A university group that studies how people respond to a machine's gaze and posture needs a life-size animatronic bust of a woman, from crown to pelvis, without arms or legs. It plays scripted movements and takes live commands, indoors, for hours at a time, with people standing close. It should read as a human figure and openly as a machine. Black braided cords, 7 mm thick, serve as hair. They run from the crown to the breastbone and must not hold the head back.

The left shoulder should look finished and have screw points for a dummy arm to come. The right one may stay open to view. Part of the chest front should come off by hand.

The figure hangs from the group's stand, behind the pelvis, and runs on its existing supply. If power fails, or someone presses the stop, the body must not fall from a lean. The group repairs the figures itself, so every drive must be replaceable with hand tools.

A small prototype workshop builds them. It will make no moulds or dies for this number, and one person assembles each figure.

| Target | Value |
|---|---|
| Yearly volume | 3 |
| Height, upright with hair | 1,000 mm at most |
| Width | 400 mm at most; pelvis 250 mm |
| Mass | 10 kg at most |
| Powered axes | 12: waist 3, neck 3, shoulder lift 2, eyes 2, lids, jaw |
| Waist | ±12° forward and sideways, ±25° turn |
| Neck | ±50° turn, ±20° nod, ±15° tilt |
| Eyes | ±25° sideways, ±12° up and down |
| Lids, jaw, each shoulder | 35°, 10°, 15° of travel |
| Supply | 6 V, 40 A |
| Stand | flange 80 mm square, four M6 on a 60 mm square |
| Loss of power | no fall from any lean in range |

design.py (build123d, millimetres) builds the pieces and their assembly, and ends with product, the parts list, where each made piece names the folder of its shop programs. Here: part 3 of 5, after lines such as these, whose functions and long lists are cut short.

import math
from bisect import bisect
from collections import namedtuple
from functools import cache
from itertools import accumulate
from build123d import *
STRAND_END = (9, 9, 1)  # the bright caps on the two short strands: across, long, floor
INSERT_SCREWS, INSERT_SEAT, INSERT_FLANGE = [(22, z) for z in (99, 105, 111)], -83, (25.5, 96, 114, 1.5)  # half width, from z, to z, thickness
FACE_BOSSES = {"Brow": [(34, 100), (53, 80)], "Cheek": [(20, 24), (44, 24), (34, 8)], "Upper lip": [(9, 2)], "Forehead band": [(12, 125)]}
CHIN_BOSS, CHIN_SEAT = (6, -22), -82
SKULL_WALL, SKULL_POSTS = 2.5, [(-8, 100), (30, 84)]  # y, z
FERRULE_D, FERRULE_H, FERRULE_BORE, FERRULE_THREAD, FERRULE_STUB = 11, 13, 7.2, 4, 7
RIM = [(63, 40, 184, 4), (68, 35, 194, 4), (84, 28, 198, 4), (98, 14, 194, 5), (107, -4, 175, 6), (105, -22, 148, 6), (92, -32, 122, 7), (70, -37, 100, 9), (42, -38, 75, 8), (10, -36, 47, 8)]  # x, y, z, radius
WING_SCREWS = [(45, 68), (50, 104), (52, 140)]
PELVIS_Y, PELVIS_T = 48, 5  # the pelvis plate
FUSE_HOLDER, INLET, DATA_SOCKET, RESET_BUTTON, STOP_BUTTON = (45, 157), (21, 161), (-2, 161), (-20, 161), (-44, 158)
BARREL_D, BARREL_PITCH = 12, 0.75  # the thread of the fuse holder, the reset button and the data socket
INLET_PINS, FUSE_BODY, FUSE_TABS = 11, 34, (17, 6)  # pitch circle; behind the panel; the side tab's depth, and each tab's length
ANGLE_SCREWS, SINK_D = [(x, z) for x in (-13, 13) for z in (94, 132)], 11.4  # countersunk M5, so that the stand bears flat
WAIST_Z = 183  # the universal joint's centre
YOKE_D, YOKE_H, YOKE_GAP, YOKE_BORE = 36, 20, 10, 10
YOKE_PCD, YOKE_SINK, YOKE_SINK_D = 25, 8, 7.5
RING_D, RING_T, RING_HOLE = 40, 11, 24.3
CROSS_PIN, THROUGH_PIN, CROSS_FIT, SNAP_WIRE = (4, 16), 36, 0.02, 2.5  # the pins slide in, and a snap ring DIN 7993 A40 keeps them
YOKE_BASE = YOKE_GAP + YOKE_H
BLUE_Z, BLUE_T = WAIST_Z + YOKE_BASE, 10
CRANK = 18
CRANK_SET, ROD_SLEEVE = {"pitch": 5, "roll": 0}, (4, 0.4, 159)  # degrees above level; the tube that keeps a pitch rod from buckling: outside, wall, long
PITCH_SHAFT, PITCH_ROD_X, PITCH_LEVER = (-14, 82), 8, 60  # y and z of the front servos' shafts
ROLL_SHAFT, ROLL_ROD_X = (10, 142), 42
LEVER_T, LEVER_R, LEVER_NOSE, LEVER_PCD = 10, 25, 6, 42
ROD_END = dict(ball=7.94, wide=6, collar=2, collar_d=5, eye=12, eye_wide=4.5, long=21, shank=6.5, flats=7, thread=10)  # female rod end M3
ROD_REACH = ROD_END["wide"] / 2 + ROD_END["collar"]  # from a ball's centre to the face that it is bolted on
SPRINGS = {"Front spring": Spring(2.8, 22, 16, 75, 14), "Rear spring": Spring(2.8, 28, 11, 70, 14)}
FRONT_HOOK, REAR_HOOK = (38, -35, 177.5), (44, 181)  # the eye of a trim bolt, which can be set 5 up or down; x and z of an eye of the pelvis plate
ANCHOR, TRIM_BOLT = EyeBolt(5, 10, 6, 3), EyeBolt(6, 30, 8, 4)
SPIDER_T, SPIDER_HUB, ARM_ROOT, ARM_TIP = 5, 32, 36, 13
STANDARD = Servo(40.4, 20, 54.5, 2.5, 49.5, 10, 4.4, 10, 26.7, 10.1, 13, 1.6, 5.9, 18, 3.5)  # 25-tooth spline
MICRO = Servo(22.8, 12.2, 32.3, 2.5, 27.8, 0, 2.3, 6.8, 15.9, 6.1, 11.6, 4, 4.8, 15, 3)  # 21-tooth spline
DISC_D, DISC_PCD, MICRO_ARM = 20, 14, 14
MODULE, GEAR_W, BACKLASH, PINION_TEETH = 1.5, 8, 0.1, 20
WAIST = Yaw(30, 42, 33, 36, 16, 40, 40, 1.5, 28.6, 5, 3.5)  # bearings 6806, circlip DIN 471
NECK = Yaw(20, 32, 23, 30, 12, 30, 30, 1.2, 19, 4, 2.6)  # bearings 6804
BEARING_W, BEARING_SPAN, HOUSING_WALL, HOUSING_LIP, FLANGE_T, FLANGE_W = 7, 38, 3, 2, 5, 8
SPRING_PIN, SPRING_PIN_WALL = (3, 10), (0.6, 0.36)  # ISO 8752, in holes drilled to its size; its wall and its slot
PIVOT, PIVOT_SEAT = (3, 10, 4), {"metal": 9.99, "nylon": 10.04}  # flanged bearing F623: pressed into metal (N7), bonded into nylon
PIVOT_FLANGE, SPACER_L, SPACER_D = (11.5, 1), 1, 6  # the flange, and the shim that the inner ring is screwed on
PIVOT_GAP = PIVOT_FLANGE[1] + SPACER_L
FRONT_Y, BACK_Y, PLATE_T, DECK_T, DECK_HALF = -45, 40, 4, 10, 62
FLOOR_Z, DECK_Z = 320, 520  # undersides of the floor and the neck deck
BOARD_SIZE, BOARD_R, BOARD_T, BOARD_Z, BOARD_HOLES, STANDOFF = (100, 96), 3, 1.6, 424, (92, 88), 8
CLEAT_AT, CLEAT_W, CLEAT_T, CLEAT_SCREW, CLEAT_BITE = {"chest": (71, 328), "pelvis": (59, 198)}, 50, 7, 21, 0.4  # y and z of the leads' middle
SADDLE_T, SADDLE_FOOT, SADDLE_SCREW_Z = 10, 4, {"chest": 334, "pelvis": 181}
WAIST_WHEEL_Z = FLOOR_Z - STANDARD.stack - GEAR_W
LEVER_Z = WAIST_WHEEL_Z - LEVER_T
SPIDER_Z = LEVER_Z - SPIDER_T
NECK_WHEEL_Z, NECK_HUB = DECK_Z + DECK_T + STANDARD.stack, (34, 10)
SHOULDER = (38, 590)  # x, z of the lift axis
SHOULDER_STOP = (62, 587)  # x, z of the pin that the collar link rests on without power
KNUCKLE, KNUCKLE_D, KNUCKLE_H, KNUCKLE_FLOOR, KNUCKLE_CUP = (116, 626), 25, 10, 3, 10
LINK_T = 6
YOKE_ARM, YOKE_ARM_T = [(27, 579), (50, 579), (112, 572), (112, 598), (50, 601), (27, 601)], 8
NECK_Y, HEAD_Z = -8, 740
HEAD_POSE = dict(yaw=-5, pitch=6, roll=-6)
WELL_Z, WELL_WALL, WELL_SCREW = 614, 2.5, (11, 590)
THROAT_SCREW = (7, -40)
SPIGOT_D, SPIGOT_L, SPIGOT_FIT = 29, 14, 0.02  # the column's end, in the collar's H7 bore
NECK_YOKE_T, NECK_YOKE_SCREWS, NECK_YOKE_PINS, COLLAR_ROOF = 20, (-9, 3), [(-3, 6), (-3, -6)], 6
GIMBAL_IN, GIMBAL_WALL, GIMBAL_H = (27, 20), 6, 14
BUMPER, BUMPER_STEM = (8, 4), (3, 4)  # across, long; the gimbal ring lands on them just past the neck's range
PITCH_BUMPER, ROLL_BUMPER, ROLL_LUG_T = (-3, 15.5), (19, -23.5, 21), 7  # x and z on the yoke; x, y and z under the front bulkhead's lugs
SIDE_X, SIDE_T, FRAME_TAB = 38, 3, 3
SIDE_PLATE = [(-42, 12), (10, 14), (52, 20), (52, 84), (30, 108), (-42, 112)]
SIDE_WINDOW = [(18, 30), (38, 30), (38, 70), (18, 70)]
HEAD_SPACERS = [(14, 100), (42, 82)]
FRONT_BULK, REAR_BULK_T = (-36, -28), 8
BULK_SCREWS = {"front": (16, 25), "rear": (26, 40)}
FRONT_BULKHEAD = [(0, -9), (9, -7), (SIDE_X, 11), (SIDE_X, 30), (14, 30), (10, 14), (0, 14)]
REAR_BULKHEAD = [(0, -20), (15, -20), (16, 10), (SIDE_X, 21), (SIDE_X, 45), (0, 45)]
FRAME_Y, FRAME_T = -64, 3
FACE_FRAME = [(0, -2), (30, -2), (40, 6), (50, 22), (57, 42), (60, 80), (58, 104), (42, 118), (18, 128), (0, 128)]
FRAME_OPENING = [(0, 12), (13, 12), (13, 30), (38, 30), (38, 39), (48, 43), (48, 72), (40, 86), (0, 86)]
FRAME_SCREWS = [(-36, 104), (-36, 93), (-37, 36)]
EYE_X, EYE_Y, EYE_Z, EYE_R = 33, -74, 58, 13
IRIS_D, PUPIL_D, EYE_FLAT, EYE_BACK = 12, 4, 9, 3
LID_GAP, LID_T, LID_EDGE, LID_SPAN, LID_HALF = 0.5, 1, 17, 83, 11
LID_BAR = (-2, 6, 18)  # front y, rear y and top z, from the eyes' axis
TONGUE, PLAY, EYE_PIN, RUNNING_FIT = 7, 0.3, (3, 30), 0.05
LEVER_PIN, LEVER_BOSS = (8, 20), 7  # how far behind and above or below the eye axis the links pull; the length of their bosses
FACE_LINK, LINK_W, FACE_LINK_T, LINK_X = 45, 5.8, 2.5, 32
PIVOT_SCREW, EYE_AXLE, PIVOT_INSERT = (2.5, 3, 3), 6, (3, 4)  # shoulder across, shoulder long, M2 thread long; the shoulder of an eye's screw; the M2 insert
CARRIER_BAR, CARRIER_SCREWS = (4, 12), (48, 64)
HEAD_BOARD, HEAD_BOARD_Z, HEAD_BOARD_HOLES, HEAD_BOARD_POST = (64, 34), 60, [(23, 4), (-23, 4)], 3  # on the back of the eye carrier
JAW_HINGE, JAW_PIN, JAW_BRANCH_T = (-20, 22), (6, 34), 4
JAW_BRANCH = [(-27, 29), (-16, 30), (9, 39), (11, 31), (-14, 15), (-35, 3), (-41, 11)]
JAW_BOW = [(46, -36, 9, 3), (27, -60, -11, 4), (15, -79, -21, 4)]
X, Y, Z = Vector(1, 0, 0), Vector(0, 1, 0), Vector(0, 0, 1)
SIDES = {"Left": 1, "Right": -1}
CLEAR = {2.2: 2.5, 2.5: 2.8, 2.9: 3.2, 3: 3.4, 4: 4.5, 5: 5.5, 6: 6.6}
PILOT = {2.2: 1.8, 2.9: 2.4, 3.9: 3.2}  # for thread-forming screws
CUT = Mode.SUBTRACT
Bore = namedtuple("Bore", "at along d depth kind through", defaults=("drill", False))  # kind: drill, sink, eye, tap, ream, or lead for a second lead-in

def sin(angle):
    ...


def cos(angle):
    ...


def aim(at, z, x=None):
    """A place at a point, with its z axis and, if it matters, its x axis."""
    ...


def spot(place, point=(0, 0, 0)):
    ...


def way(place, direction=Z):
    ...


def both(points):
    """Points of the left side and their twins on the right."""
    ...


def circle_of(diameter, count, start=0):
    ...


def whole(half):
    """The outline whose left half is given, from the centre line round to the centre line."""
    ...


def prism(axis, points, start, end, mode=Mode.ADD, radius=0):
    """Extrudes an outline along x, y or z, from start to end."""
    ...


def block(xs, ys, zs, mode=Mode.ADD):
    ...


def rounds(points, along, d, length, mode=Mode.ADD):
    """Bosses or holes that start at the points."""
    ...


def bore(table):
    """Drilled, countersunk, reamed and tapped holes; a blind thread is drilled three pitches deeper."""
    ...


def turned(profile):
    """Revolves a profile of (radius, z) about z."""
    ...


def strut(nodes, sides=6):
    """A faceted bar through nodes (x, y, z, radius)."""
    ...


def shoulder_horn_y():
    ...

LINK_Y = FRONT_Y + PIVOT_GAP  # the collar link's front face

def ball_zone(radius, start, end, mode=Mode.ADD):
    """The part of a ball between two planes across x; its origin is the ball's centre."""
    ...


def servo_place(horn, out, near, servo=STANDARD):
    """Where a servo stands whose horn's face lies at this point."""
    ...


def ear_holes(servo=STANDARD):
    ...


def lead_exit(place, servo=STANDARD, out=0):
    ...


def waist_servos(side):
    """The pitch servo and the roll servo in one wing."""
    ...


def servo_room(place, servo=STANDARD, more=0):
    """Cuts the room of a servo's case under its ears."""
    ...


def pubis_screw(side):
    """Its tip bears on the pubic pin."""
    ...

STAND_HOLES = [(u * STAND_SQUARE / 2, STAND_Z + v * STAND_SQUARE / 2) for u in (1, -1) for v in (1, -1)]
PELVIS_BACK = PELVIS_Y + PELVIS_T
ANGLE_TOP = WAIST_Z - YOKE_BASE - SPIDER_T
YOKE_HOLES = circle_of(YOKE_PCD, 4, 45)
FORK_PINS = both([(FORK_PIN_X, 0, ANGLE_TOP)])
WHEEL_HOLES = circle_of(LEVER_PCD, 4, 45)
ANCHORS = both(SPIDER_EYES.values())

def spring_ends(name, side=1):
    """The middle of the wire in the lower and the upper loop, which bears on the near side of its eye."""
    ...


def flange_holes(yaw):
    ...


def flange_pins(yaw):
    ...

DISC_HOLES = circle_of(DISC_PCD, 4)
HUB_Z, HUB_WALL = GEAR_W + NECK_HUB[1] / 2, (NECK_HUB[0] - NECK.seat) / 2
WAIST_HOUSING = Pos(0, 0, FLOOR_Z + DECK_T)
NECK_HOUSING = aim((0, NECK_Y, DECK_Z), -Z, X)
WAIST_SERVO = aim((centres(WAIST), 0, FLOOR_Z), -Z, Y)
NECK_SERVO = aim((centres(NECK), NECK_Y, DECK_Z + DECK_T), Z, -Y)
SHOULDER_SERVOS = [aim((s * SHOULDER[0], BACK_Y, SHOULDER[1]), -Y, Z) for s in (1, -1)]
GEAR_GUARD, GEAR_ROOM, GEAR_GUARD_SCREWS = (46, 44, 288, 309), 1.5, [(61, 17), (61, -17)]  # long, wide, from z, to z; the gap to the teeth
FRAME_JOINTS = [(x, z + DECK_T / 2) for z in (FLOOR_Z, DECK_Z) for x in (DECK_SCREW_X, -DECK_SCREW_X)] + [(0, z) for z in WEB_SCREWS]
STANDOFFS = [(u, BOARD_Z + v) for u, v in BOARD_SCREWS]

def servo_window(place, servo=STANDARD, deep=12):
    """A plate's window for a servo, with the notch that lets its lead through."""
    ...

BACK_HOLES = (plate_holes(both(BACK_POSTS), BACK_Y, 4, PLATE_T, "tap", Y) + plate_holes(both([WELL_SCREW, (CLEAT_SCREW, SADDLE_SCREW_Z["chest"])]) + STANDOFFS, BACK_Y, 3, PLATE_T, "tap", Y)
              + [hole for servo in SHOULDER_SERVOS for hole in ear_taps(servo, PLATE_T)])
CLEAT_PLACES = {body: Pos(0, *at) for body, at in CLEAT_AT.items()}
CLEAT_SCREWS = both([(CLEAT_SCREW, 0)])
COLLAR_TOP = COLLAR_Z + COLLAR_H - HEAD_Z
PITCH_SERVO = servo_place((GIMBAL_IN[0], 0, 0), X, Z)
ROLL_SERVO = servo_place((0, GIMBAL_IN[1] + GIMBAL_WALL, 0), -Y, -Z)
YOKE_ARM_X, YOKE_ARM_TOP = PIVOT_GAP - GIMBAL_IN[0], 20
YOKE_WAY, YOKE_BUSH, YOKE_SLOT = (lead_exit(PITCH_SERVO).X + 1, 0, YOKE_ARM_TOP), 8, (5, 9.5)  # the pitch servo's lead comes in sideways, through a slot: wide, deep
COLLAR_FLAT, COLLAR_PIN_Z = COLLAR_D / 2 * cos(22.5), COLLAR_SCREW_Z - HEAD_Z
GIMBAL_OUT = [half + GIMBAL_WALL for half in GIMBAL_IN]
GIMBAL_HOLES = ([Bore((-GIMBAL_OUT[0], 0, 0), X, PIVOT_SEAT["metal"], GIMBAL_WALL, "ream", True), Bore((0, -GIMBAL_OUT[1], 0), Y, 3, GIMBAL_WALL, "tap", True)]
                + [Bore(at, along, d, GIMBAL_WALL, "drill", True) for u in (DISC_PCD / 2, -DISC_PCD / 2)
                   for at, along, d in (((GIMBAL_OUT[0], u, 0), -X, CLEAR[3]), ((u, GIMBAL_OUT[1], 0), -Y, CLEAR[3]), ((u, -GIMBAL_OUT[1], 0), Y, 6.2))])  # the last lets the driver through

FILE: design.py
def make_gimbal_ring():
    with BuildPart() as ring:
        with BuildSketch(Plane.XY.offset(-GIMBAL_H / 2)):
            RectangleRounded(2 * GIMBAL_OUT[0], 2 * GIMBAL_OUT[1], 11)
            RectangleRounded(2 * GIMBAL_IN[0], 2 * GIMBAL_IN[1], 5, mode=CUT)
        extrude(amount=GIMBAL_H)
        bore(GIMBAL_HOLES)
    return ring.part


# ---------------------------------------------------------------- inside the head
SIDE_OUT = SIDE_X + SIDE_T
REAR_BULK = (ROLL_SERVO.position.Y, ROLL_SERVO.position.Y + REAR_BULK_T)
EYE_AXIS = Vector(0, EYE_Y, EYE_Z)
TAIL_TOP = 4 - EYE_FLAT
LINK_SHAFT_Y = EYE_Y + LEVER_PIN[0] + FACE_LINK
EYE_YAW_SERVO = servo_place(EYE_AXIS + Z * TAIL_TOP, Z, -Y, MICRO)
LID_SERVO, EYE_PITCH_SERVO = (servo_place((s * LINK_X, LINK_SHAFT_Y, EYE_Z + s * (LEVER_PIN[1] - MICRO_ARM)), X * s, -Y, MICRO) for s in (1, -1))
JAW_LINK_X = SIDE_X - MICRO.ear_t + MICRO.stack
JAW_SERVO = servo_place((-JAW_LINK_X, JAW_PIN[0] - MICRO_ARM, JAW_PIN[1] + FACE_LINK), -X, -Y, MICRO)
SIDE_SCREWS = {"gimbal": [(sum(FRONT_BULK) / 2, z) for z in BULK_SCREWS["front"]] + [(sum(REAR_BULK) / 2, z) for z in BULK_SCREWS["rear"]], "eyes": [(sum(CARRIER_BAR) / 2, z) for z in CARRIER_SCREWS]}
SIDE_HOLES = ([Bore((0, *p), X, 3, SIDE_T, "tap", True) for p in (*FRAME_SCREWS, *SKULL_POSTS, JAW_HINGE)]
              + [Bore((0, *tuple(spot(JAW_SERVO, p))[1:]), X, 2, SIDE_T, "tap", True) for p in ear_holes(MICRO)])


def make_side_plate():
    with BuildPart() as plate:
        prism("x", SIDE_PLATE, 0, SIDE_T, radius=3)
        prism("x", SIDE_WINDOW, 0, SIDE_T, CUT, radius=5)
        servo_window(JAW_SERVO, MICRO, SIDE_OUT)
        rounds([(0, *p) for points in SIDE_SCREWS.values() for p in points], X, CLEAR[2.9], SIDE_T, CUT)
        rounds([(0, *p) for p in HEAD_SPACERS], X, CLEAR[4], SIDE_T, CUT)
        bore(SIDE_HOLES)
    return plate.part


HEAD_SPACER = (6, 0.8)  # tube: outside, wall


def make_head_spacer():
    with BuildPart() as spacer:
        rounds([(0, 0, -SIDE_X)], Z, HEAD_SPACER[0], 2 * SIDE_X)
        rounds([(0, 0, -SIDE_X)], Z, HEAD_SPACER[0] - 2 * HEAD_SPACER[1], 2 * SIDE_X, CUT)
    return spacer.part


def side_pilots(points):
    for side in SIDES.values():
        rounds([(side * SIDE_X, *p) for p in points], -X * side, PILOT[2.9], 9, CUT)

ROLL_SEAT = [Bore((0, FRONT_BULK[1], 0), -Y, PIVOT_SEAT["nylon"], FRONT_BULK[1] - FRONT_BULK[0], "ream", True)]


def make_front_bulkhead():
    with BuildPart() as bulkhead:
        prism("y", whole(FRONT_BULKHEAD), *FRONT_BULK)
        for x, y, z in both([ROLL_BUMPER]):
            block((x - 5, x + 5), (FRONT_BULK[1], y + BUMPER[0] / 2), (z, z + ROLL_LUG_T))
            rounds([(x, y, z)], Z, BUMPER_STEM[0], ROLL_LUG_T, CUT)
        bore(ROLL_SEAT)
        side_pilots(SIDE_SCREWS["gimbal"][:2])
    return bulkhead.part


def make_rear_bulkhead():
    ears = [spot(ROLL_SERVO, p) for p in ear_holes()]
    with BuildPart() as bulkhead:
        prism("y", whole(REAR_BULKHEAD), *REAR_BULK)
        rounds(ears, Y, 8, REAR_BULK_T + 3)
        servo_window(ROLL_SERVO)
        rounds(ears, Y, PILOT[3.9], REAR_BULK_T + 3, CUT)
        side_pilots(SIDE_SCREWS["gimbal"][2:])
    return bulkhead.part


def make_face_frame():
    back = FRAME_Y + FRAME_T
    with BuildPart() as frame:
        prism("y", whole(FACE_FRAME), FRAME_Y, back)
        prism("y", whole(FRAME_OPENING), FRAME_Y, back, CUT)
        for side in SIDES.values():
            for zs in ((88, 109), (31, 41)):  # tabs on the side plates
                block((side * SIDE_OUT, side * (SIDE_OUT + FRAME_TAB)), (back, -32), zs)
            block((side * (INSERT_FLANGE[0] - 7), side * INSERT_FLANGE[0]), (INSERT_SEAT, FRAME_Y), INSERT_FLANGE[1:3])
        rounds([(-50, *p) for p in FRAME_SCREWS], X, CLEAR[3], 100, CUT)
        rounds([(x, FRAME_Y, z) for points in FACE_BOSSES.values() for x, z in both(points)], Y, CLEAR[2.2], FRAME_T, CUT)
        rounds([(x, INSERT_SEAT, z) for x, z in both(INSERT_SCREWS)], Y, PILOT[2.2], 7, CUT)
    return frame.part


def make_eyeball():
    """Its origin is the eye's centre, and it looks along -y."""
    with BuildPart() as eye:
        Sphere(EYE_R)
        block((-20, 20), (-20, EYE_BACK), (-EYE_FLAT, 20), Mode.INTERSECT)
        rounds([(0, -EYE_R, 0)], Y, IRIS_D, 1.7, CUT)
        with Locations((0, 1.8 - EYE_R, 0)):
            Cone(IRIS_D / 2 - 0.7, PUPIL_D / 2 + 0.7, 1.4, rotation=(90, 0, 0), align=(Align.CENTER, Align.CENTER, Align.MIN))  # the iris
        rounds([(0, -EYE_R, 0)], Y, PUPIL_D, 4, CUT)
        prism("z", [(-4, 0), (4, 0), (3, MICRO_ARM + 3, 2.8), (-3, MICRO_ARM + 3, 2.8)], -EYE_FLAT, TAIL_TOP)
        block((-20, 20), (-1.8, EYE_BACK), (-1.8, 1.8), CUT)  # the pitch pin goes in through this slot
        rounds([(0, y, -EYE_FLAT) for y in (0, MICRO_ARM)], Z, PIVOT_INSERT[0] + 0.1, PIVOT_INSERT[1] + 1, CUT)  # the inserts are bonded
    return eye.part


CHEEK_X = (TONGUE + PLAY, TONGUE + 4)
SHELF = (-EYE_FLAT - 3, -EYE_FLAT - 0.1)
AXLE_FOOT = 0.1 - EYE_FLAT - EYE_AXLE


def pin_eyes(x, long):
    """Where the eye pin runs in the cradle or the lids; x is the outer face."""
    return [Bore((s * x, 0, 0), -X * s, EYE_PIN[0] + RUNNING_FIT, long, "ream", True) for s in (1, -1)]


def insert_hole(at, along):
    rounds([at], along, PIVOT_INSERT[0], PIVOT_INSERT[1] + 1, CUT)


CRADLE_HOLES = pin_eyes(CHEEK_X[1], CHEEK_X[1] - CHEEK_X[0]) + [Bore((x, 0, AXLE_FOOT), Z, PIVOT_SCREW[0] + RUNNING_FIT, SHELF[1] - AXLE_FOOT, "ream", True) for x in (EYE_X, -EYE_X)]
LID_HOLES = pin_eyes(EYE_PIN[1] / 2, EYE_PIN[1] / 2 - CHEEK_X[1] - PLAY)


def make_eye_cradle():
    """Its origin lies on the eyes' axis. The servo goes in from below, so that its lead hangs free."""
    ears = [spot(EYE_YAW_SERVO, (x, y, MICRO.ear_t)) - EYE_AXIS for x, y, _ in ear_holes(MICRO)]
    deck, (y, z) = ears[0].Z, LEVER_PIN
    with BuildPart() as cradle:
        for side in SIDES.values():
            prism("x", [(-3.5, 3.5, 3.4), (3.5, 3.5, 3.4), (3.5, -9), (14, deck + 3), (14, deck), (-8, deck), (-4.5, -9)], *sorted(side * x for x in CHEEK_X))
            prism("z", [(side * CHEEK_X[0], -4), (side * (EYE_X + 4), -4, 3.9), (side * (EYE_X + 4), 4, 3.9), (side * CHEEK_X[0], 4)], *SHELF)
            rounds([(side * EYE_X, 0, AXLE_FOOT)], Z, 6, SHELF[0] - AXLE_FOOT)
        block((-CHEEK_X[1], CHEEK_X[1]), (-12, 23), (deck, deck + 3))
        rounds(ears, Z, 5, LEVER_BOSS)
        servo_window(Pos(-EYE_AXIS) * EYE_YAW_SERVO, MICRO, MICRO.ear_t + LEVER_BOSS)
        prism("x", [(2.8, SHELF[1]), (6, SHELF[1] - 1), (y + 3, -z), (y + 3, -z - 3, 2.9), (y - 3, -z - 3, 2.9), (2.8, SHELF[0] - 3)], -LINK_X, LEVER_BOSS - LINK_X)
        bore(CRADLE_HOLES)
        insert_hole((-LINK_X, y, -z), X)
        rounds(ears, Z, PILOT[2.2], LEVER_BOSS, CUT)
    return cradle.part


def make_eyelids():
    """Both lids on one bar; the origin lies on the eyes' axis."""
    inner, (front, rear, top) = EYE_R + LID_GAP, LID_BAR
    y, z = LEVER_PIN
    with BuildPart() as lids:
        for side in SIDES.values():
            arcs = [[(side * EYE_X + u, math.sqrt(r * r - u * u)) for u in (-LID_HALF, 0, LID_HALF)] for r in (inner, inner + LID_T)]
            with BuildSketch(Plane((0, 0, 0), X, (0, sin(LID_EDGE), cos(LID_EDGE)))):
                with BuildLine():
                    for arc in arcs:
                        ThreePointArc(*[(u, -v) for u, v in arc])
                    for k in (0, 2):
                        Line(*[(arc[k][0], -arc[k][1]) for arc in arcs])
                make_face()
            revolve(axis=Axis((0, 0, 0), -X), revolution_arc=LID_SPAN)
            prism("x", [(-3.7, -3.5, 3), (4.5, -3.5, 3), (rear, top), (front, top)], *sorted(side * x for x in (CHEEK_X[1] + PLAY, EYE_PIN[1] / 2)))
        block((-EYE_X - 3, EYE_X + 3), (front, rear), (inner + 0.4, top))
        prism("x", [(front, inner + 1), (rear, inner + 1), (y + 1, z - 2.5), (y - 1, z + 2.5), (front, top)], LINK_X - LEVER_BOSS, LINK_X)
        rounds([(LINK_X, y, z)], -X, 6.4, LEVER_BOSS)
        bore(LID_HOLES)
        insert_hole((LINK_X, y, z), -X)
    return lids.part


def link_holes(long, count):
    """It swings on the shoulders of pivot screws, evenly spaced."""
    return [Bore((long * k / (count - 1) - long / 2, 0, FACE_LINK_T), -Z, PIVOT_SCREW[0] + RUNNING_FIT, FACE_LINK_T, "ream", True) for k in range(count)]


TIE_BAR_HOLES, FACE_LINK_HOLES = link_holes(2 * EYE_X, 3), link_holes(FACE_LINK, 2)


def make_link(long, holes):
    with BuildPart() as link:
        with BuildSketch():
            SlotCenterToCenter(long, LINK_W)
        extrude(amount=FACE_LINK_T)
        bore(holes)
    return link.part


def make_tie_bar():
    return make_link(2 * EYE_X, TIE_BAR_HOLES)


def make_face_link():
    return make_link(FACE_LINK, FACE_LINK_HOLES)


HEAD_BOARD_PLACE = aim((0, CARRIER_BAR[1] + HEAD_BOARD_POST, HEAD_BOARD_Z), Y, -X)
EYE_PIN_HOLE = [Bore(EYE_AXIS + X * TONGUE, -X, EYE_PIN[0] - 0.04, 2 * TONGUE, "ream", True)]


def make_eye_carrier():
    half = LID_SERVO.position.X
    with BuildPart() as carrier:
        block((-half, half), (LINK_SHAFT_Y - 13, CARRIER_BAR[0]), (43, 73))
        block((-SIDE_X, SIDE_X), CARRIER_BAR, (43, 69))
        prism("x", [(EYE_Y + u, EYE_Z + v) for u, v in ((-2, 2.5), (10, 10), (42, 13), (42, 4.5), (11, 4.8), (2, -2.5))], -TONGUE, TONGUE)
        rounds([EYE_AXIS - X * TONGUE], X, 7, 2 * TONGUE)
        for servo in (LID_SERVO, EYE_PITCH_SERVO):
            servo_room(Pos(0, 0, -MICRO.wide) * servo, MICRO, MICRO.wide)  # open below, where the servo slides in with its lead
            rounds([spot(servo, p) for p in ear_holes(MICRO)], way(servo, -Z), PILOT[2.2], 8, CUT)
            x, y, z = lead_exit(servo, MICRO)
            block((x - 4.5, x + 4.5), (y - 5.7, y), (43, z + 2), CUT)  # the lead's way
        posts = [spot(HEAD_BOARD_PLACE, p) for p in HEAD_BOARD_HOLES]
        rounds(posts, -Y, 7, HEAD_BOARD_POST)
        rounds(posts, -Y, PILOT[2.9], 9, CUT)
        bore(EYE_PIN_HOLE)
        side_pilots(SIDE_SCREWS["eyes"])
    return carrier.part


JAW_X = SIDE_OUT + PIVOT_GAP
JAW_SEATS = [Bore((s * JAW_X, *JAW_HINGE), X * s, PIVOT_SEAT["nylon"], JAW_BRANCH_T + 1, "ream", True) for s in (1, -1)]


def make_jaw_bow():
    outside = JAW_X + 1 + JAW_BRANCH_T
    with BuildPart() as bow:
        for side in SIDES.values():
            prism("x", JAW_BRANCH, *sorted((side * (JAW_X + 1), side * outside)), radius=3)
            rounds([(side * JAW_X, *JAW_HINGE)], X * side, PIVOT[1] + 5, JAW_BRANCH_T + 1)
            strut([(side * x, *rest) for x, *rest in JAW_BOW])
        block((-17, 17), (CHIN_SEAT, CHIN_SEAT + 3), (CHIN_BOSS[1] - 4, CHIN_BOSS[1] + 5))
        rounds([(-outside, *JAW_PIN)], -X, 6.4, JAW_LINK_X - outside)
        bore(JAW_SEATS)
        insert_hole((-JAW_LINK_X, *JAW_PIN), X)
        rounds([(x, CHIN_SEAT, z) for x, z in both([CHIN_BOSS])], Y, CLEAR[2.2], 3, CUT)
    return bow.part


# ---------------------------------------------------------------- bought parts
def make_servo_case(servo):
    """Its ears' underside lies on z = 0 and its output on the z axis."""
    middle = servo.near - servo.long / 2
    with BuildPart() as case:
        block((servo.near - servo.long, servo.near), (-servo.wide / 2, servo.wide / 2), (-servo.down, servo.up))
        fillet(case.edges().filter_by(Axis.Z), servo.wide / 20)
        with BuildSketch():
            with Locations((middle, 0)):
                RectangleRounded(servo.ears, servo.wide, servo.wide / 12)
        extrude(amount=servo.ear_t)
        rounds(ear_holes(servo), Z, servo.hole, servo.ear_t, CUT)
        rounds([(0, 0, servo.up)], Z, servo.collar, servo.collar_h)
        rounds([(0, 0, servo.up + servo.collar_h)], -Z, servo.spline + 0.1, 6, CUT)  # the output's bush
    return case.part


def make_servo_output(servo, arm=0):
    """The splined shaft with its horn: a disc, or an arm along +x."""
    root, under = servo.up + servo.collar_h - 6, servo.stack - servo.horn_t
    with BuildPart() as output:
        rounds([(0, 0, root)], Z, servo.spline, under - root)
        rounds([(0, 0, root + 6.2)], Z, servo.spline + 2.4, servo.stack - root - 6.2)
        if arm:
            wide = 4.2 if servo is STANDARD else 2.5
            prism("z", [(0, -servo.spline / 2 - 1), (arm + wide, -wide, wide - 0.2), (arm + wide, wide, wide - 0.2), (0, servo.spline / 2 + 1)], under, servo.stack)
        else:
            rounds([(0, 0, under)], Z, DISC_D, servo.horn_t)
        rounds([(*p, under) for p in ([(arm, 0)] if arm else DISC_HOLES)], Z, 3 if servo is STANDARD else 2, servo.horn_t, CUT)
        rounds([(0, 0, servo.stack)], -Z, servo.spline - 1, 0.6, CUT)  # the horn's screw lies sunk
    return output.part


def make_rod_end():
    size = ROD_END
    with BuildPart() as body:
        rounds([(0, -size["eye_wide"] / 2, 0)], Y, size["eye"], size["eye_wide"])
        rounds([(0, 0, -size["long"])], Z, size["shank"], size["long"] - 5)
        prism("z", circle_of(size["flats"] / cos(30), 6), -size["long"], 3 - size["long"])
        rounds([(0, 0, -size["long"])], Z, 3, size["thread"], CUT)
        Sphere(size["ball"] / 2 + 0.03, mode=CUT)
    return body.part


def make_rod_end_ball():
    with BuildPart() as ball:
        ball_zone(ROD_END["ball"] / 2, -ROD_END["wide"] / 2, ROD_END["wide"] / 2)
        rounds([(ROD_REACH, 0, 0)], -X, ROD_END["collar_d"], ROD_END["collar"])
        rounds([(ROD_REACH, 0, 0)], -X, 3, 2 * ROD_REACH, CUT)
    return ball.part


@cache
def make_cap_screw(d, long):
    """ISO 4762."""
    head, key = {2: (3.8, 1.5), 3: (5.5, 2.5), 4: (7, 3), 5: (8.5, 4)}[d]
    with BuildPart() as screw:
        turned([(0, -long), (0.38 * d, -long), (d / 2, 0.12 * d - long), (d / 2, 0), (head / 2, 0), (head / 2, 0.9 * d), (0.45 * head, d), (0, d)])
        prism("z", circle_of(key / cos(30), 6), 0.45 * d, d, CUT)
    return screw.part


def make_pivot_screw(shoulder=PIVOT_SCREW[1]):
    """It is tightened on its shoulder, which stands on z = 0."""
    d, _, long = PIVOT_SCREW
    with BuildPart() as screw:
        turned([(0, -long), (0.8, -long), (1, 0.2 - long), (1, 0), (d / 2, 0), (d / 2, shoulder), (2.25, shoulder), (2.25, shoulder + 2), (0, shoulder + 2)])
        prism("z", circle_of(1.5 / cos(30), 6), shoulder + 0.8, shoulder + 2, CUT)
    return screw.part


def make_sunk_screw(d, long):
    """ISO 10642."""
    with BuildPart() as screw:
        turned([(0, -long), (0.4 * d, -long), (d / 2, 0.1 * d - long), (d / 2, -0.62 * d), (1.12 * d, 0), (0, 0)])
        prism("z", circle_of(0.6 * d / cos(30), 6), -0.38 * d, 0, CUT)
    return screw.part


@cache
def make_tapping_screw(d, long):
    with BuildPart() as screw:
        turned([(0, -long), (0.1 * d, -long), (d / 2, 0.8 * d - long), (d / 2, 0), (0.95 * d, 0), (0.95 * d, 0.48 * d), (0.63 * d, 0.83 * d), (0, 0.83 * d)])
        for half in ((0.45 * d, 0.1 * d), (0.1 * d, 0.45 * d)):
            block((-half[0], half[0]), (-half[1], half[1]), (0.4 * d, d), CUT)
    return screw.part


def make_tube(outside, inside, start, end):
    """Tubes, inserts, dowels, magnets and threaded rods."""
    with BuildPart() as tube:
        rounds([(0, 0, start)], Z, outside, end - start)
        if inside:
            rounds([(0, 0, start)], Z, inside, end - start, CUT)
    return tube.part


def make_inner_ring(inside, outside, wide):
    race, r, edge = inside / 2 + 0.16 * (outside - inside), inside / 2, wide / 25
    with BuildPart() as ring:
        turned([(r, edge), (r + edge, 0), (race, 0), (race, wide), (r + edge, wide), (r, wide - edge)])
    return ring.part


def make_outer_ring(inside, outside, wide, land=0.16, flange=None):
    """With its balls and shields, which lie below the faces; land is the width of its face, as a share of the difference of the diameters."""
    race, rim = inside / 2 + 0.16 * (outside - inside) + 0.03, outside / 2 - land * (outside - inside)
    r, edge = outside / 2, wide / 25
    with BuildPart() as ring:
        turned([(race, 0.3), (rim, 0.3), (rim, 0), (r - edge, 0), (r, edge), (r, wide - edge), (r - edge, wide), (rim, wide), (rim, wide - 0.3), (race, wide - 0.3)])
        if flange:
            add(make_tube(flange[0], 2 * rim, 0, flange[1]))
    return ring.part


def make_nut(d, flats, high):
    with BuildPart() as nut:
        prism("z", circle_of(flats / cos(30), 6), 0, high)
        rounds([(0, 0, 0)], Z, d, high, CUT)
    return nut.part


def make_circlip(yaw):
    """DIN 471."""
    inner, gap, lug = yaw.groove / 2, 4, 4
    with BuildPart() as clip:
        with BuildSketch():
            with Locations((0, 0.2 * yaw.back)):
                Circle(inner + 0.8 * yaw.back)
            Rectangle(gap + 2 * lug, yaw.groove, align=(Align.CENTER, Align.MAX))
            Circle(inner + yaw.lug, mode=Mode.INTERSECT)
            Circle(inner, mode=CUT)
            Rectangle(gap, yaw.groove, align=(Align.CENTER, Align.MAX), mode=CUT)
            with Locations(*both([((gap + lug) / 2, -math.sqrt((inner + yaw.lug - 2) ** 2 - (gap + lug) ** 2 / 4))])):
                Circle(1, mode=CUT)
        extrude(amount=yaw.circlip)
    return clip.part


def make_snap_ring():
    """DIN 7993 A; its gap lies between two pins."""
    with BuildPart() as ring:
        Torus(RING_D / 2, SNAP_WIRE / 2, major_angle=346, rotation=(0, 0, 142))
    return ring.part


def make_spring_pin():
    """ISO 8752, as it sits in its hole; it runs down from z = 0."""
    (d, long), (thickness, slot) = SPRING_PIN, SPRING_PIN_WALL
    with BuildPart() as pin:
        rounds([(0, 0, 0)], -Z, d, long)
        chamfer(pin.edges().filter_by(GeomType.CIRCLE), thickness, thickness / 2)
        rounds([(0, 0, 0)], -Z, d - 2 * thickness, long, CUT)
        block((-slot / 2, slot / 2), (-d, 0), (-long, 0), CUT)
    return pin.part


def make_eye_bolt(bolt):
    """Its collar bears on z = 0, and its eye looks along y."""
    r, collar = bolt.d / 2, bolt.d / 2 + 2
    with BuildPart() as eye:
        turned([(0, -bolt.long), (r - 0.5, -bolt.long), (r, 0.5 - bolt.long), (r, 0), (collar, 0), (collar, 1.5), (r, 2.5), (0, 2.5)])
        with Locations((0, 0, bolt.hole)):
            Torus((bolt.hole + bolt.section) / 2, bolt.section / 2, rotation=(90, 0, 0))
    return eye.part


def make_bumper():
    (d, high), (stem, long) = BUMPER, BUMPER_STEM
    with BuildPart() as bumper:
        turned([(0, -long), (stem / 2 - 0.5, -long), (stem / 2 + 0.1, 1 - long), (stem / 2 + 0.1, 0), (d / 2, 0), (d / 2, high, 1), (0, high)])
    return bumper.part


def make_clinch_nut():
    with BuildPart() as nut:
        turned([(3, -0.9), (4.35, -0.9), (4.35, 0), (5.5, 0), (5.5, 4), (3, 4)])
    return nut.part


def make_bush(hole, long):
    """It lines a hole that a lead passes through, and is slit, so that it goes round the lead."""
    r, inside = hole / 2 + 0.1, 0.35 * hole
    with BuildPart() as bush:
        turned([(inside, -long), (r - 0.5, -long), (r, 1 - long), (r, 0), (r + 1, 0), (r + 1, 1.2), (inside + 0.5, 1.2), (inside, 0.7)])
        block((-0.15, 0.15), (0, hole), (-long, 1.2), CUT)
    return bush.part


def make_strand_end():
    """The strand ends on z = 0."""
    d, long, floor = STRAND_END
    with BuildPart() as cap:
        turned([(0, -floor), (d / 2, -floor, 1.5), (d / 2, long - floor), (FERRULE_BORE / 2, long - floor), (FERRULE_BORE / 2, 0), (0, 0)])
    return cap.part


def make_standoff():
    with BuildPart() as standoff:
        prism("z", circle_of(5.5 / cos(30), 6), 0, STANDOFF)
        rounds([(0, 0, 0)], -Z, 3, 6)
        rounds([(0, 0, STANDOFF)], -Z, 3, 6, CUT)
    return standoff.part


def make_inlet():
    """GX20 panel socket; its flange lies behind the panel."""
    with BuildPart() as inlet:
        turned([(0, -8.5), (10, -8.5), (10, -2.5), (12, -2.5), (12, 0), (10, 0), (10, 13), (8.5, 13), (8.5, 2), (0, 2)])
        rounds([(*p, -13.5) for p in circle_of(INLET_PINS, 4, 45)], Z, 2, 23)
    return inlet.part


def make_barrel_unit():
    """The body of the reset button and of the data socket; its head lies on the panel."""
    r = BARREL_D / 2
    with BuildPart() as body:
        turned([(0, -18), (r - 1, -18), (r - 1, -12), (r, -12), (r, 0), (r + 1, 0), (r + 1, 0.7), (r + 0.2, 1.5), (0, 1.5)])
    return body.part


def make_barrel_nut():
    with BuildPart() as nut:
        prism("z", circle_of(14 / cos(30), 6), -3, 0)
        rounds([(0, 0, 0)], -Z, BARREL_D, 3, CUT)
    return nut.part


def make_fuse_holder():
    """With its cap and fuse; its head lies on the panel, and its side tab lies on the -x side, bent down along -z."""
    r, (side, tab) = BARREL_D / 2, FUSE_TABS
    with BuildPart() as holder:
        turned([(0, -FUSE_BODY), (r - 1.5, -FUSE_BODY), (r - 1.5, -12), (r, -12), (r, 0), (r + 2, 0), (r + 2, 3), (r + 0.5, 3), (r + 0.5, 14, 1), (0, 14)])
        block((-4, 4), (-0.6, 0.6), (12.5, 14), CUT)
        block((-0.4, 0.4), (-2, 2), (-FUSE_BODY - tab, -FUSE_BODY))
        block((0.3 - r, 0), (-1.5, 1.5), (-side + 3, -side + 3.8))
        block((0.3 - r, 1.1 - r), (-1.5, 1.5), (-side + 3 - tab, -side + 3))
    return holder.part


def make_reset_body():
    with BuildPart() as body:
        add(make_barrel_unit())
        rounds([(0, 0, -1)], Z, 9.2, 3, CUT)
        for y in (2.5, -2.5):
            block((-1.1, 1.1), (y - 0.25, y + 0.25), (-23, -18))
    return body.part


def make_data_socket():
    with BuildPart() as socket:
        add(make_barrel_unit())
        with BuildSketch(Plane.XY.offset(1.5)):
            SlotOverall(8.4, 2.6)  # USB-C
            Rectangle(6.7, 0.7, mode=CUT)
        extrude(amount=-6.2, mode=CUT)
    return socket.part


def make_stop_body():
    with BuildPart() as body:
        turned([(0, -12), (8, -12), (8, 0), (10, 0), (10, 5), (5.1, 5), (5.1, 1), (0, 1)])
    return body.part


def make_stop_head():
    with BuildPart() as head:
        turned([(0, 1), (5, 1), (5, 13), (15, 13), (15, 22), [(15, 22), (10, 26), (0, 27)]])
    return head.part


def make_stop_contacts():
    with BuildPart() as contacts:
        block((-8.8, 8.8), (-8.9, 8.9), (-28, -12))
        for y in (5, -5):
            block((-1.4, 1.4), (y - 0.25, y + 0.25), (-34, -28))
    return contacts.part


# ---------------------------------------------------------------- places and order of assembly
PLACES, BODIES, JOINS = {}, {"pelvis": []}, []
HERE = Location()
IN_NECK = Pos(0, NECK_Y, HEAD_Z) * Rot(Z=HEAD_POSE["yaw"])
IN_GIMBAL = IN_NECK * Rot(X=HEAD_POSE["pitch"])
IN_HEAD = IN_GIMBAL * Rot(Y=HEAD_POSE["roll"])
IN_EYES = IN_HEAD * Pos(EYE_AXIS)
HEAD_X, HEAD_Y, HEAD_UP = (way(IN_HEAD, v) for v in (X, Y, Z))


def numbers(vector):
    return [round(v, 9) for v in vector]


def copy(piece, body, place):
    PLACES.setdefault(piece, []).append(place)
    BODIES.setdefault(body, []).append(f"{piece}-{len(PLACES[piece])}")
    return BODIES[body][-1]


def last(piece):
    return f"{piece}-{len(PLACES[piece])}"


def step(names, direction=None, travel=60):
    return [{"put": names, "from": numbers(Vector(direction).normalized()), "travel": travel} if direction else {"put": names}]


def put(piece, body, place, direction=None, travel=60, join=None):
    """One copy goes on from a direction; join is the piece that it is fast to, and how."""
    name = copy(piece, body, place)
    if join:
        JOINS.append([name, last(join[0]), join[1]])
    return step([name], direction, travel)


def put_by(piece, body, place, *moves):
    """It goes in round a corner; the moves lead from its place outward."""
    return [{"put": [copy(piece, body, place)], "path": [numbers(move) for move in moves]}]


def each(piece, body, places, travel=20, join=None):
    """Screws, inserts and the like: each comes along its own axis."""
    return [s for place in places for s in put(piece, body, place, way(place), travel, join)]


def screws(size, body, points, out, frame=HERE):
    """The points lie under the heads; out is the side that the driver comes from."""
    return each(("Cap screw " if size[0] == "M" else "Tapping screw ") + size, body, [frame * aim(p, out) for p in points], float(size.split("x")[1]) + 3)


def inserts(size, body, points, out, into):
    return each("Insert " + size, body, [aim(p, out) for p in points], 10, (into, "press"))


def ferrules(body, places, into):
    return each("Insert M4x6", body, places, 10, (into, "press")) + each("Ferrule", body, places, 12)


def group(name, steps, direction, travel=100):
    """A sub-assembly is built aside and then put on."""
    return [{"group": name, "steps": steps}] + step(["@" + name], direction, travel)


def servo(kind, horn, bodies, place, turn=0, direction=None):
    """A servo goes in with its horn on, which is set at an angle from the case's near end."""
    return step([copy(kind, bodies[0], place), copy(f"{kind} {horn}", bodies[1], place * Rot(Z=turn))], direction or way(place), 50)


def ear_screws(size, body, place, kind=STANDARD):
    return screws(size, body, [(x, y, kind.ear_t) for x, y, _ in ear_holes(kind)], Z, place)


def spring_pins(body, points, out, pieces, frame=HERE):
    """The points lie on the seam of the two pieces that each pin is driven into."""
    steps = each("Spring pin", body, [frame * aim(p, out) * Pos(0, 0, SPRING_PIN[1] / 2) for p in points], 20)
    JOINS.extend([s["put"][0], last(piece), "press"] for s in steps for piece in pieces)
    return steps


def bearing(size, bodies, place, direction, join=None, travel=20):
    """bodies: of the inner and of the outer ring; join: the piece that the outer ring is fast in, and how."""
    rings = [copy(f"Bearing {size} {ring}", body, place) for ring, body in zip(("inner", "outer"), bodies)]
    if join:
        JOINS.append([rings[1], last(join[0]), join[1]])
    return step(rings, direction, travel)


def pivot(face, along, frame=HERE):
    """Where a flanged 623 stands, on its shim, on the face that its screw goes into."""
    return frame * aim(Vector(face) + along * SPACER_L, along)


def shim(body, place, on):
    return put("Spacer", body, place * Pos(0, 0, -SPACER_L), way(place), 10, (on, "glue"))


def pivot_screw(body, place):
    """It clamps a 623's inner ring and the shim under it."""
    return screws("M3x10", body, [(0, 0, PIVOT[2])], Z, place)


def cleat_steps(body, face):
    """The saddle is screwed to the back of its plate; the leads are laid in before the cleat goes on."""
    place = CLEAT_PLACES[body]
    steps = put(f"{body.capitalize()} saddle", body, place, Z if body == "pelvis" else Y, 15) + screws("M3x8", body, both([(CLEAT_SCREW, face + SADDLE_FOOT, SADDLE_SCREW_Z[body])]), Y)
    return steps + put("Cable cleat", body, place, Z, 10) + screws("2.9x16", body, [(*p, CLEAT_T) for p in CLEAT_SCREWS], Z, place)


ROD_LENGTH = {"pitch": 180, "roll": 50}


def rod_points(side, axis):
    """The servo's shaft, the lower ball and the upper ball."""
    x, (y, z), top = (PITCH_ROD_X, PITCH_SHAFT, (-PITCH_LEVER, LEVER_Z + LEVER_T / 2)) if axis == "pitch" else (ROLL_ROD_X, ROLL_SHAFT, (0, BLUE_Z + BLUE_T / 2))
    return Vector(side * x, y, z), Vector(side * x, y - CRANK * cos(CRANK_SET[axis]), z + CRANK * sin(CRANK_SET[axis])), Vector(side * x, *top)


def wing_steps(name, side):
    wing, steps = f"{name} wing", []
    steps += put(wing, "pelvis", HERE) + inserts("M4x6", "pelvis", [(side * x, PELVIS_Y, z) for x, z in WING_SCREWS], Y, wing)
    for axis, place in reversed(list(zip(("pitch", "roll"), waist_servos(side)))):
        crank, rod = f"{name.lower()} {axis} crank", f"{name.lower()} {axis} rod"
        _, low, high = rod_points(side, axis)
        along = (high - low).normalized()
        ends = [aim(low, -along, along.cross(X)), aim(high, along, along.cross(X))]
        parts = put(f"{axis.capitalize()} rod", rod, aim((low + high) / 2 + along * ROD_LENGTH[axis] / 2, along))
        if axis == "pitch":
            parts += put("Rod sleeve", rod, aim((low + high) / 2, along), along, ROD_LENGTH[axis], ("Pitch rod", "glue"))
        for end, carrier, collar in zip(ends, (crank, "lumbar"), (X * side, -X * side)):
            parts += put("Nut M3", rod, end * Pos(0, 0, -ROD_END["long"] - 2.4), way(end), 15)
            parts += step([copy("Rod end", rod, end), copy("Rod end ball", carrier, aim(end.position, Z, collar))], way(end), 15)
        steps += servo("Waist servo", "arm", ("pelvis", crank), place, (90 + CRANK_SET[axis]) * side) + ear_screws("3.9x13", "pelvis", place)
        steps += group(rod, parts, -X * side, 10)
        steps += screws("M3x12", crank, [low - X * side * ROD_END["wide"] / 2], -X * side)
    return group(wing, steps, X * side, 80) + screws("M4x10", "pelvis", [(side * x, PELVIS_BACK, z) for x, z in WING_SCREWS], Y)


def anchor_steps():
    places = [aim((*p, SPIDER_Z), -Z, X) for p in ANCHORS]
    return each("Spring anchor", "lumbar", places, 15) + each("Nut M5", "lumbar", [place * aim(-Z * SPIDER_T, -Z) for place in places], 10)


def trim_steps():
    """Each trim bolt stands between two nuts, which set its spring's pull until the limp body rests upright."""
    steps = []
    for x, y, z in both([FRONT_HOOK]):
        bolt = put("Trim bolt", "pelvis", Pos(x, y, z - TRIM_BOLT.hole)) + put("Thin nut M6", "pelvis", Pos(x, y, ANGLE_TOP + SPIDER_T), -Z, 20)
        steps += group(last("Trim bolt").lower(), bolt, Z, 20) + each("Thin nut M6", "pelvis", [aim((x, y, ANGLE_TOP), -Z)], 12)
    return steps


def spine_steps():
    steps = put("Waist spindle", "lumbar", WAIST_HOUSING) + put("Roll lever", "lumbar", Pos(0, 0, BLUE_Z), -Z) + yoke_steps("lumbar", aim(Z * BLUE_Z, -Z, Y), "M4x30")
    steps += put("Spring spider", "lumbar", Pos(0, 0, SPIDER_Z), Z, 100) + anchor_steps()
    for piece, z in (("Pitch lever", LEVER_Z), ("Waist wheel", WAIST_WHEEL_Z)):
        steps += put(piece, "lumbar", Pos(0, 0, z), Z, 100)
    steps += spring_pins("lumbar", [(0, WAIST.seat / 2, LEVER_Z + LEVER_T / 2)], Y, ("Pitch lever", "Waist spindle"))
    steps += screws("M3x25", "lumbar", [(*p, WAIST_WHEEL_Z + GEAR_W) for p in WHEEL_HOLES], Z)
    for side in SIDES.values():
        steps += screws("M4x14", "lumbar", [(side * LEVER_R, 0, LEVER_Z + LEVER_T / 2)], X * side)
    return steps


def yoke_steps(body, place, size):
    return put("Waist yoke", body, place, way(place)) + screws(size, body, [(*p, YOKE_H - YOKE_SINK) for p in YOKE_HOLES], Z, place)


def column_steps():
    """The universal joint is built on the bench, where its pins can be reached from all sides."""
    centre = Pos(0, 0, WAIST_Z)
    steps = put("Column bracket", "pelvis", HERE) + put("Spring fork", "pelvis", Pos(0, 0, ANGLE_TOP), Z) + spring_pins("pelvis", FORK_PINS, Z, ("Spring fork", "Column bracket"))
    steps += trim_steps() + yoke_steps("pelvis", Pos(0, 0, WAIST_Z - YOKE_BASE), "M4x25")
    steps += put("Waist ring", "waist cross", centre, Z) + put("Cross block", "waist cross", centre, Z)
    steps += put("Through pin", "waist cross", centre * aim(-X * THROUGH_PIN / 2, X), X, THROUGH_PIN + 5) + group("spine", spine_steps(), Z)
    steps += each("Cross pin", "waist cross", [centre * aim(Y * s * CROSS_PIN[0] / 2, Y * s) for s in (1, -1)], CROSS_PIN[1] + 5)
    return steps + put("Snap ring", "waist cross", centre, -Z, 8)


def panel_steps():
    """The plugs and buttons in the pelvis plate; what lies inside goes in over the plate's top edge."""
    inlet = aim((INLET[0], PELVIS_Y, INLET[1]), Y)
    stop, reset, data = (aim((x, PELVIS_BACK, z), Y) for x, z in (STOP_BUTTON, RESET_BUTTON, DATA_SOCKET))
    fuse = aim((FUSE_HOLDER[0], PELVIS_BACK, FUSE_HOLDER[1]), Y, X)
    inside, over = Pos(0, 0, -PELVIS_T), (Z * 85, Y * 90)
    steps = step([copy("Reset button", "pelvis", reset), copy("Reset button head", "pelvis", reset)], Y, 30) + put_by("Reset button nut", "pelvis", reset * inside, -Y * 19, *over)
    steps += put("Data socket", "pelvis", data, Y, 30) + put_by("Data socket nut", "pelvis", data * inside, -Y * 19, *over)
    steps += put("Fuse holder", "pelvis", fuse, Y, 50) + put_by("Fuse holder nut", "pelvis", fuse * inside, -Y * 36, *over)
    steps += put_by("Power inlet", "pelvis", inlet, -Y * 14, Z * 40, Y * 90) + put("Inlet nut", "pelvis", inlet * Pos(0, 0, PELVIS_T), Y, 20)
    steps += step([copy("Stop button", "pelvis", stop), copy("Stop button head", "pelvis", stop)], Y, 30)
    return steps + put_by("Stop button nut", "pelvis", stop * inside, -Y * 9, *over) + put_by("Stop button contacts", "pelvis", stop, -Y * 2, *over)


def pelvis_steps():
    steps = put("Pelvis plate", "pelvis", HERE) + each("Clinch nut", "pelvis", [aim((x, PELVIS_Y, z), -Y) for x, z in STAND_HOLES], 10, ("Pelvis plate", "press"))
    steps += wing_steps("Left", 1) + put("Pubic pin", "pelvis", aim((0, *RIM[-1][1:3]), X) * Pos(0, 0, -10), -X, 20, ("Left wing", "glue")) + wing_steps("Right", -1)
    steps += each("Tapping screw 2.9x6.5", "pelvis", [pubis_screw(side) for side in SIDES.values()], 10)
    steps += group("column", column_steps(), Z, 240) + each("Sunk screw M5x12", "pelvis", [aim((x, PELVIS_BACK - 0.1, z), Y) for x, z in ANGLE_SCREWS], 15)
    half = ROD_END["wide"] / 2
    for side in SIDES.values():
        steps += screws("M3x16", "lumbar", [rod_points(side, "roll")[2] + X * side * half], X * side)
    steps += screws("M3x30", "lumbar", [rod_points(1, "pitch")[2] + X * half], X) + each("Lock nut M3", "lumbar", [aim(rod_points(-1, "pitch")[2] - X * half, -X)], 12)
    return steps + panel_steps() + cleat_steps("pelvis", PELVIS_BACK)


def spring_steps():
    steps = []
    for name, out in zip(SPRINGS, (-Y, Y)):
        for side in SIDES.values():
            low, high = spring_ends(name, side)
            steps += put(name, "pelvis", aim(low, high - low, X.cross(high - low)), out, 30)
    return steps

def yaw_steps(name, yaw, housing, place, spindle, body, turn):
    """The deck goes over the spindle, and the mesh is set in plain view. The first bearing is pressed on by its inner ring;
    the second and the housing slide on, and the outer rings are shut in between the housing's lip and the deck."""
    size, pinion, out = {WAIST: "6806", NECK: "6804"}[yaw], f"{name.lower()} pinion", way(housing)
    gear = place * Rot(Z=turn) * Pos(0, 0, STANDARD.stack)
    deck = put(f"{name} deck", "chest", HERE) + servo(f"{name} servo", "disc", ("chest", pinion), place, turn) + ear_screws("M4x8", "chest", place)
    deck += put("Pinion", pinion, gear, way(place), 20) + screws("M3x12", pinion, [(*p, GEAR_W) for p in DISC_HOLES], Z, gear)
    steps = group(f"{name.lower()} deck", deck, out) + bearing(size, (body, "chest"), housing, out, travel=50)
    JOINS.append([last(f"Bearing {size} inner"), last(spindle), "press"])
    steps += put(f"{name} inner sleeve", body, housing * Pos(0, 0, BEARING_W), out, 50) + put(f"{name} sleeve", "chest", housing * Pos(0, 0, BEARING_W), out, 50)
    steps += bearing(size, (body, "chest"), housing * Pos(0, 0, BEARING_SPAN - BEARING_W), out) + put(f"Circlip for {size}", body, housing * Pos(0, 0, BEARING_SPAN), out, 15)
    steps += put(f"{name} housing", "chest", housing, out, 50) + spring_pins("chest", [(*p, 0) for p in flange_pins(yaw)], Z, (f"{name} housing", f"{name} deck"), housing)
    return steps + screws("M3x12", "chest", [(*p, FLANGE_T) for p in flange_holes(yaw)], Z, housing)


def chest_steps():
    half_tooth = 180 / PINION_TEETH
    steps = yaw_steps("Waist", WAIST, WAIST_HOUSING, WAIST_SERVO, "Waist spindle", "lumbar", half_tooth)
    steps += put("Gear guard", "chest", HERE, X, 50)
    steps += [s for p in GEAR_GUARD_SCREWS for s in put_by("Cap screw M3x12", "chest", aim((*p, FLOOR_Z - 5), -Z), -Z * 42, X * 60)]
    turned_neck = Pos(0, NECK_Y, 0) * Rot(Z=HEAD_POSE["yaw"])
    wheel = turned_neck * Pos(0, 0, NECK_WHEEL_Z)
    neck = put("Neck column", "neck", turned_neck * aim(Z * DECK_Z, -Z, X)) + put("Neck wheel", "neck", wheel, -Z, 100)
    neck += spring_pins("neck", [(0, NECK.seat / 2, HUB_Z)], Y, ("Neck wheel", "Neck column"), wheel)
    for side in SIDES.values():
        neck += screws("M4x10", "neck", [(side * NECK_HUB[0] / 2, 0, HUB_Z)], X * side, wheel)
    neck += yaw_steps("Neck", NECK, NECK_HOUSING, NECK_SERVO, "Neck column", "neck", half_tooth - HEAD_POSE["yaw"] * NECK.teeth / PINION_TEETH)
    back, front = put("Back plate", "chest", HERE), put("Front plate", "chest", HERE)
    for (name, side), place in zip(SIDES.items(), SHOULDER_SERVOS):
        body = f"{name.lower()} shoulder"
        back += servo("Shoulder servo", "disc", ("chest", body), place) + ear_screws("M4x8", "chest", place)
        yoke = put(f"{name} shoulder yoke", body, HERE) + inserts("M4x6", body, [(side * KNUCKLE[0], LINK_Y + LINK_T, KNUCKLE[1])], -Y, f"{name} shoulder yoke")
        back += group(f"{body} yoke", yoke, -Y, 40) + screws("M3x12", body, [(side * SHOULDER[0] + u, shoulder_horn_y() - YOKE_ARM_T, SHOULDER[1]) for u in (DISC_PCD / 2, -DISC_PCD / 2)], -Y)
        axis = pivot((side * SHOULDER[0], FRONT_Y, SHOULDER[1]), Y)
        link = put("Collar link", body, aim((0, LINK_Y + LINK_T * (side > 0), 0), -Y * side, X * side)) + bearing("623", ("chest", body), axis, -Y, ("Collar link", "press"))
        front += spring_pins("chest", [(side * SHOULDER_STOP[0], FRONT_Y - PLATE_T + SPRING_PIN[1] / 2, SHOULDER_STOP[1])], Y, ["Front plate"])
        front += shim("chest", axis, "Front plate") + group(f"{body} link", link, Y, 20) + pivot_screw("chest", axis)
    back += put("Middle plate", "chest", HERE, -Y) + screws("M4x12", "chest", [(x, BACK_Y + PLATE_T, z) for x, z in FRAME_JOINTS[4:]], Y)
    back += group("neck drive", neck, -Y) + screws("M4x12", "chest", [(x, BACK_Y + PLATE_T, z) for x, z in FRAME_JOINTS[2:4]], Y)
    steps += group("back frame", back, Z, 80) + screws("M4x12", "chest", [(x, BACK_Y + PLATE_T, z) for x, z in FRAME_JOINTS[:2]], Y)
    steps += group("front frame", front, -Y, 40) + screws("M4x12", "chest", [(x, FRONT_Y - PLATE_T, z) for x, z in FRAME_JOINTS], -Y)
    for name, side in SIDES.items():
        body, knuckle = f"{name.lower()} shoulder", aim((side * KNUCKLE[0], LINK_Y, KNUCKLE[1]), -Y, X)
        steps += put("Knuckle", body, knuckle, -Y, 20) + screws("M4x14", body, [Z * KNUCKLE_FLOOR], Z, knuckle)
    steps += cleat_steps("chest", BACK_Y + PLATE_T) + each("Standoff", "chest", [aim((x, BACK_Y + PLATE_T, z), Y) for x, z in STANDOFFS], 12)
    steps += put("Servo board", "chest", BOARD_PLACE, Y, 30) + screws("M3x6", "chest", [(x, BOARD_PLACE.position.Y + BOARD_T, z) for x, z in STANDOFFS], Y)
    well = put("Neck well", "chest", HERE) + put("Throat plate", "chest", HERE, Z, 40) + screws("2.9x9.5", "chest", [(*p, WELL_Z) for p in both([THROAT_SCREW])], -Z)
    steps += group("neck well", well, Z)
    for y, out in ((FRONT_Y - PLATE_T - 3, -Y), (BACK_Y + PLATE_T + 3, Y)):
        steps += screws("M3x8", "chest", [(x, y, z) for x, z in both([WELL_SCREW])], out)
    return steps


BOARD_PLACE = aim((0, BACK_Y + PLATE_T + STANDOFF, BOARD_Z), Y, -X)
PITCH_PIVOT = pivot(X * YOKE_ARM_X, -X, IN_GIMBAL)


def neck_steps():
    parts = put("Neck collar", "neck", IN_NECK) + put("Neck yoke", "neck", IN_NECK, Z) + spring_pins("neck", [(*p, COLLAR_TOP) for p in NECK_YOKE_PINS], -Z, ("Neck collar", "Neck yoke"), IN_NECK)
    parts += screws("M4x14", "neck", [(x, 0, COLLAR_TOP - COLLAR_ROOF) for x in NECK_YOKE_SCREWS], -Z, IN_NECK)
    parts += servo("Neck servo", "disc", ("neck", "gimbal"), IN_NECK * PITCH_SERVO, HEAD_POSE["pitch"], way(IN_NECK, -Y)) + ear_screws("M4x8", "neck", IN_NECK * PITCH_SERVO)
    parts += put("Yoke bush", "neck", IN_NECK * Pos(*YOKE_WAY), Z, 15, ("Neck yoke", "press")) + shim("neck", PITCH_PIVOT, "Neck yoke")
    parts += each("Bumper", "neck", [IN_NECK * aim((PITCH_BUMPER[0], s * NECK_YOKE_T / 2, PITCH_BUMPER[1]), Y * s) for s in (1, -1)], 10, ("Neck yoke", "press"))
    steps = group("neck yoke", parts, Z, 30) + spring_pins("neck", [(0, SPIGOT_D / 2, COLLAR_PIN_Z)], Y, ("Neck collar", "Neck column"), IN_NECK)
    for side in SIDES.values():
        steps += screws("M4x12", "neck", [(side * COLLAR_FLAT, 0, COLLAR_PIN_Z)], X * side, IN_NECK)
    return steps


LINK_PLAY = (PIVOT_SCREW[1] - FACE_LINK_T) / 2
TIE_BAR_AT = EYE_AXIS + Vector(0, MICRO_ARM, TAIL_TOP + LINK_PLAY)
LINKS = {  # the horn's pin, the lever's pin, the side, and the lever's body
    "lid": (Vector(LINK_X, LINK_SHAFT_Y, EYE_Z + LEVER_PIN[1]), Vector(LINK_X, EYE_Y + LEVER_PIN[0], EYE_Z + LEVER_PIN[1]), X, "lids"),
    "eye pitch": (Vector(-LINK_X, LINK_SHAFT_Y, EYE_Z - LEVER_PIN[1]), Vector(-LINK_X, EYE_Y + LEVER_PIN[0], EYE_Z - LEVER_PIN[1]), -X, "eye cradle"),
    "jaw": (Vector(-JAW_LINK_X, JAW_PIN[0], JAW_PIN[1] + FACE_LINK), Vector(-JAW_LINK_X, *JAW_PIN), -X, "jaw")}


def link_insert(name, into):
    _, lever, out, body = LINKS[name]
    return each("Insert M2x4", body, [IN_HEAD * aim(lever, out)], 10, (into, "press"))


def link_steps(name):
    horn, lever, out, body = LINKS[name]
    steps = put("Face link", f"{name} link", IN_HEAD * aim((horn + lever) / 2 + out * LINK_PLAY, out, lever - horn), way(IN_HEAD, out), 15)
    return steps + each("Pivot screw", f"{name} horn", [IN_HEAD * aim(horn, out)], 9) + each("Pivot screw", body, [IN_HEAD * aim(lever, out)], 9)


def eye_steps():
    yaw_servo = IN_HEAD * EYE_YAW_SERVO
    steps = put("Eye cradle", "eye cradle", IN_EYES) + link_insert("eye pitch", "Eye cradle")
    steps += servo("Face servo", "arm", ("eye cradle", "eye yaw horn"), yaw_servo, 180, -HEAD_UP) + screws("2.2x9.5", "eye cradle", ear_holes(MICRO), -Z, yaw_servo)
    tails = {}
    for name, side in SIDES.items():
        body, centre = f"{name.lower()} eye", IN_EYES * Pos(side * EYE_X, 0, 0)
        axle, tails[body] = centre * aim(-Z * EYE_FLAT, -Z), centre * Pos(0, MICRO_ARM, TAIL_TOP)
        eye = put("Eyeball", body, centre) + each("Insert M2x4", body, [axle, tails[body]], 10, ("Eyeball", "glue"))
        steps += group(body, eye, HEAD_UP, 20) + each("Eye axle", body, [axle], 12)
    steps += put("Tie bar", "tie bar", IN_HEAD * Pos(TIE_BAR_AT), HEAD_UP, 20) + each("Pivot screw", "eye yaw horn", [IN_HEAD * Pos(TIE_BAR_AT - Z * LINK_PLAY)], 9)
    for body, tail in tails.items():
        steps += each("Pivot screw", body, [tail], 9)
    carrier = put("Eye carrier", "head", IN_HEAD)
    for place, body in ((LID_SERVO, "lid horn"), (EYE_PITCH_SERVO, "eye pitch horn")):
        carrier += servo("Face servo", "arm", ("head", body), IN_HEAD * place, -90, -HEAD_UP) + ear_screws("2.2x9.5", "head", IN_HEAD * place, MICRO)
    board = IN_HEAD * HEAD_BOARD_PLACE
    carrier += put("Head board", "head", board, HEAD_Y, 20) + screws("2.9x9.5", "head", [(*p, BOARD_T) for p in HEAD_BOARD_HOLES], Z, board)
    steps += group("eye carrier", carrier, HEAD_UP, 50) + group("lids", put("Eyelids", "lids", IN_EYES) + link_insert("lid", "Eyelids"), HEAD_UP - HEAD_Y * 0.4, 30)
    steps += put("Eye pin", "head", IN_EYES * aim(-X * EYE_PIN[1] / 2, X), HEAD_X, 70, ("Eye carrier", "press"))
    return steps + link_steps("lid") + link_steps("eye pitch")
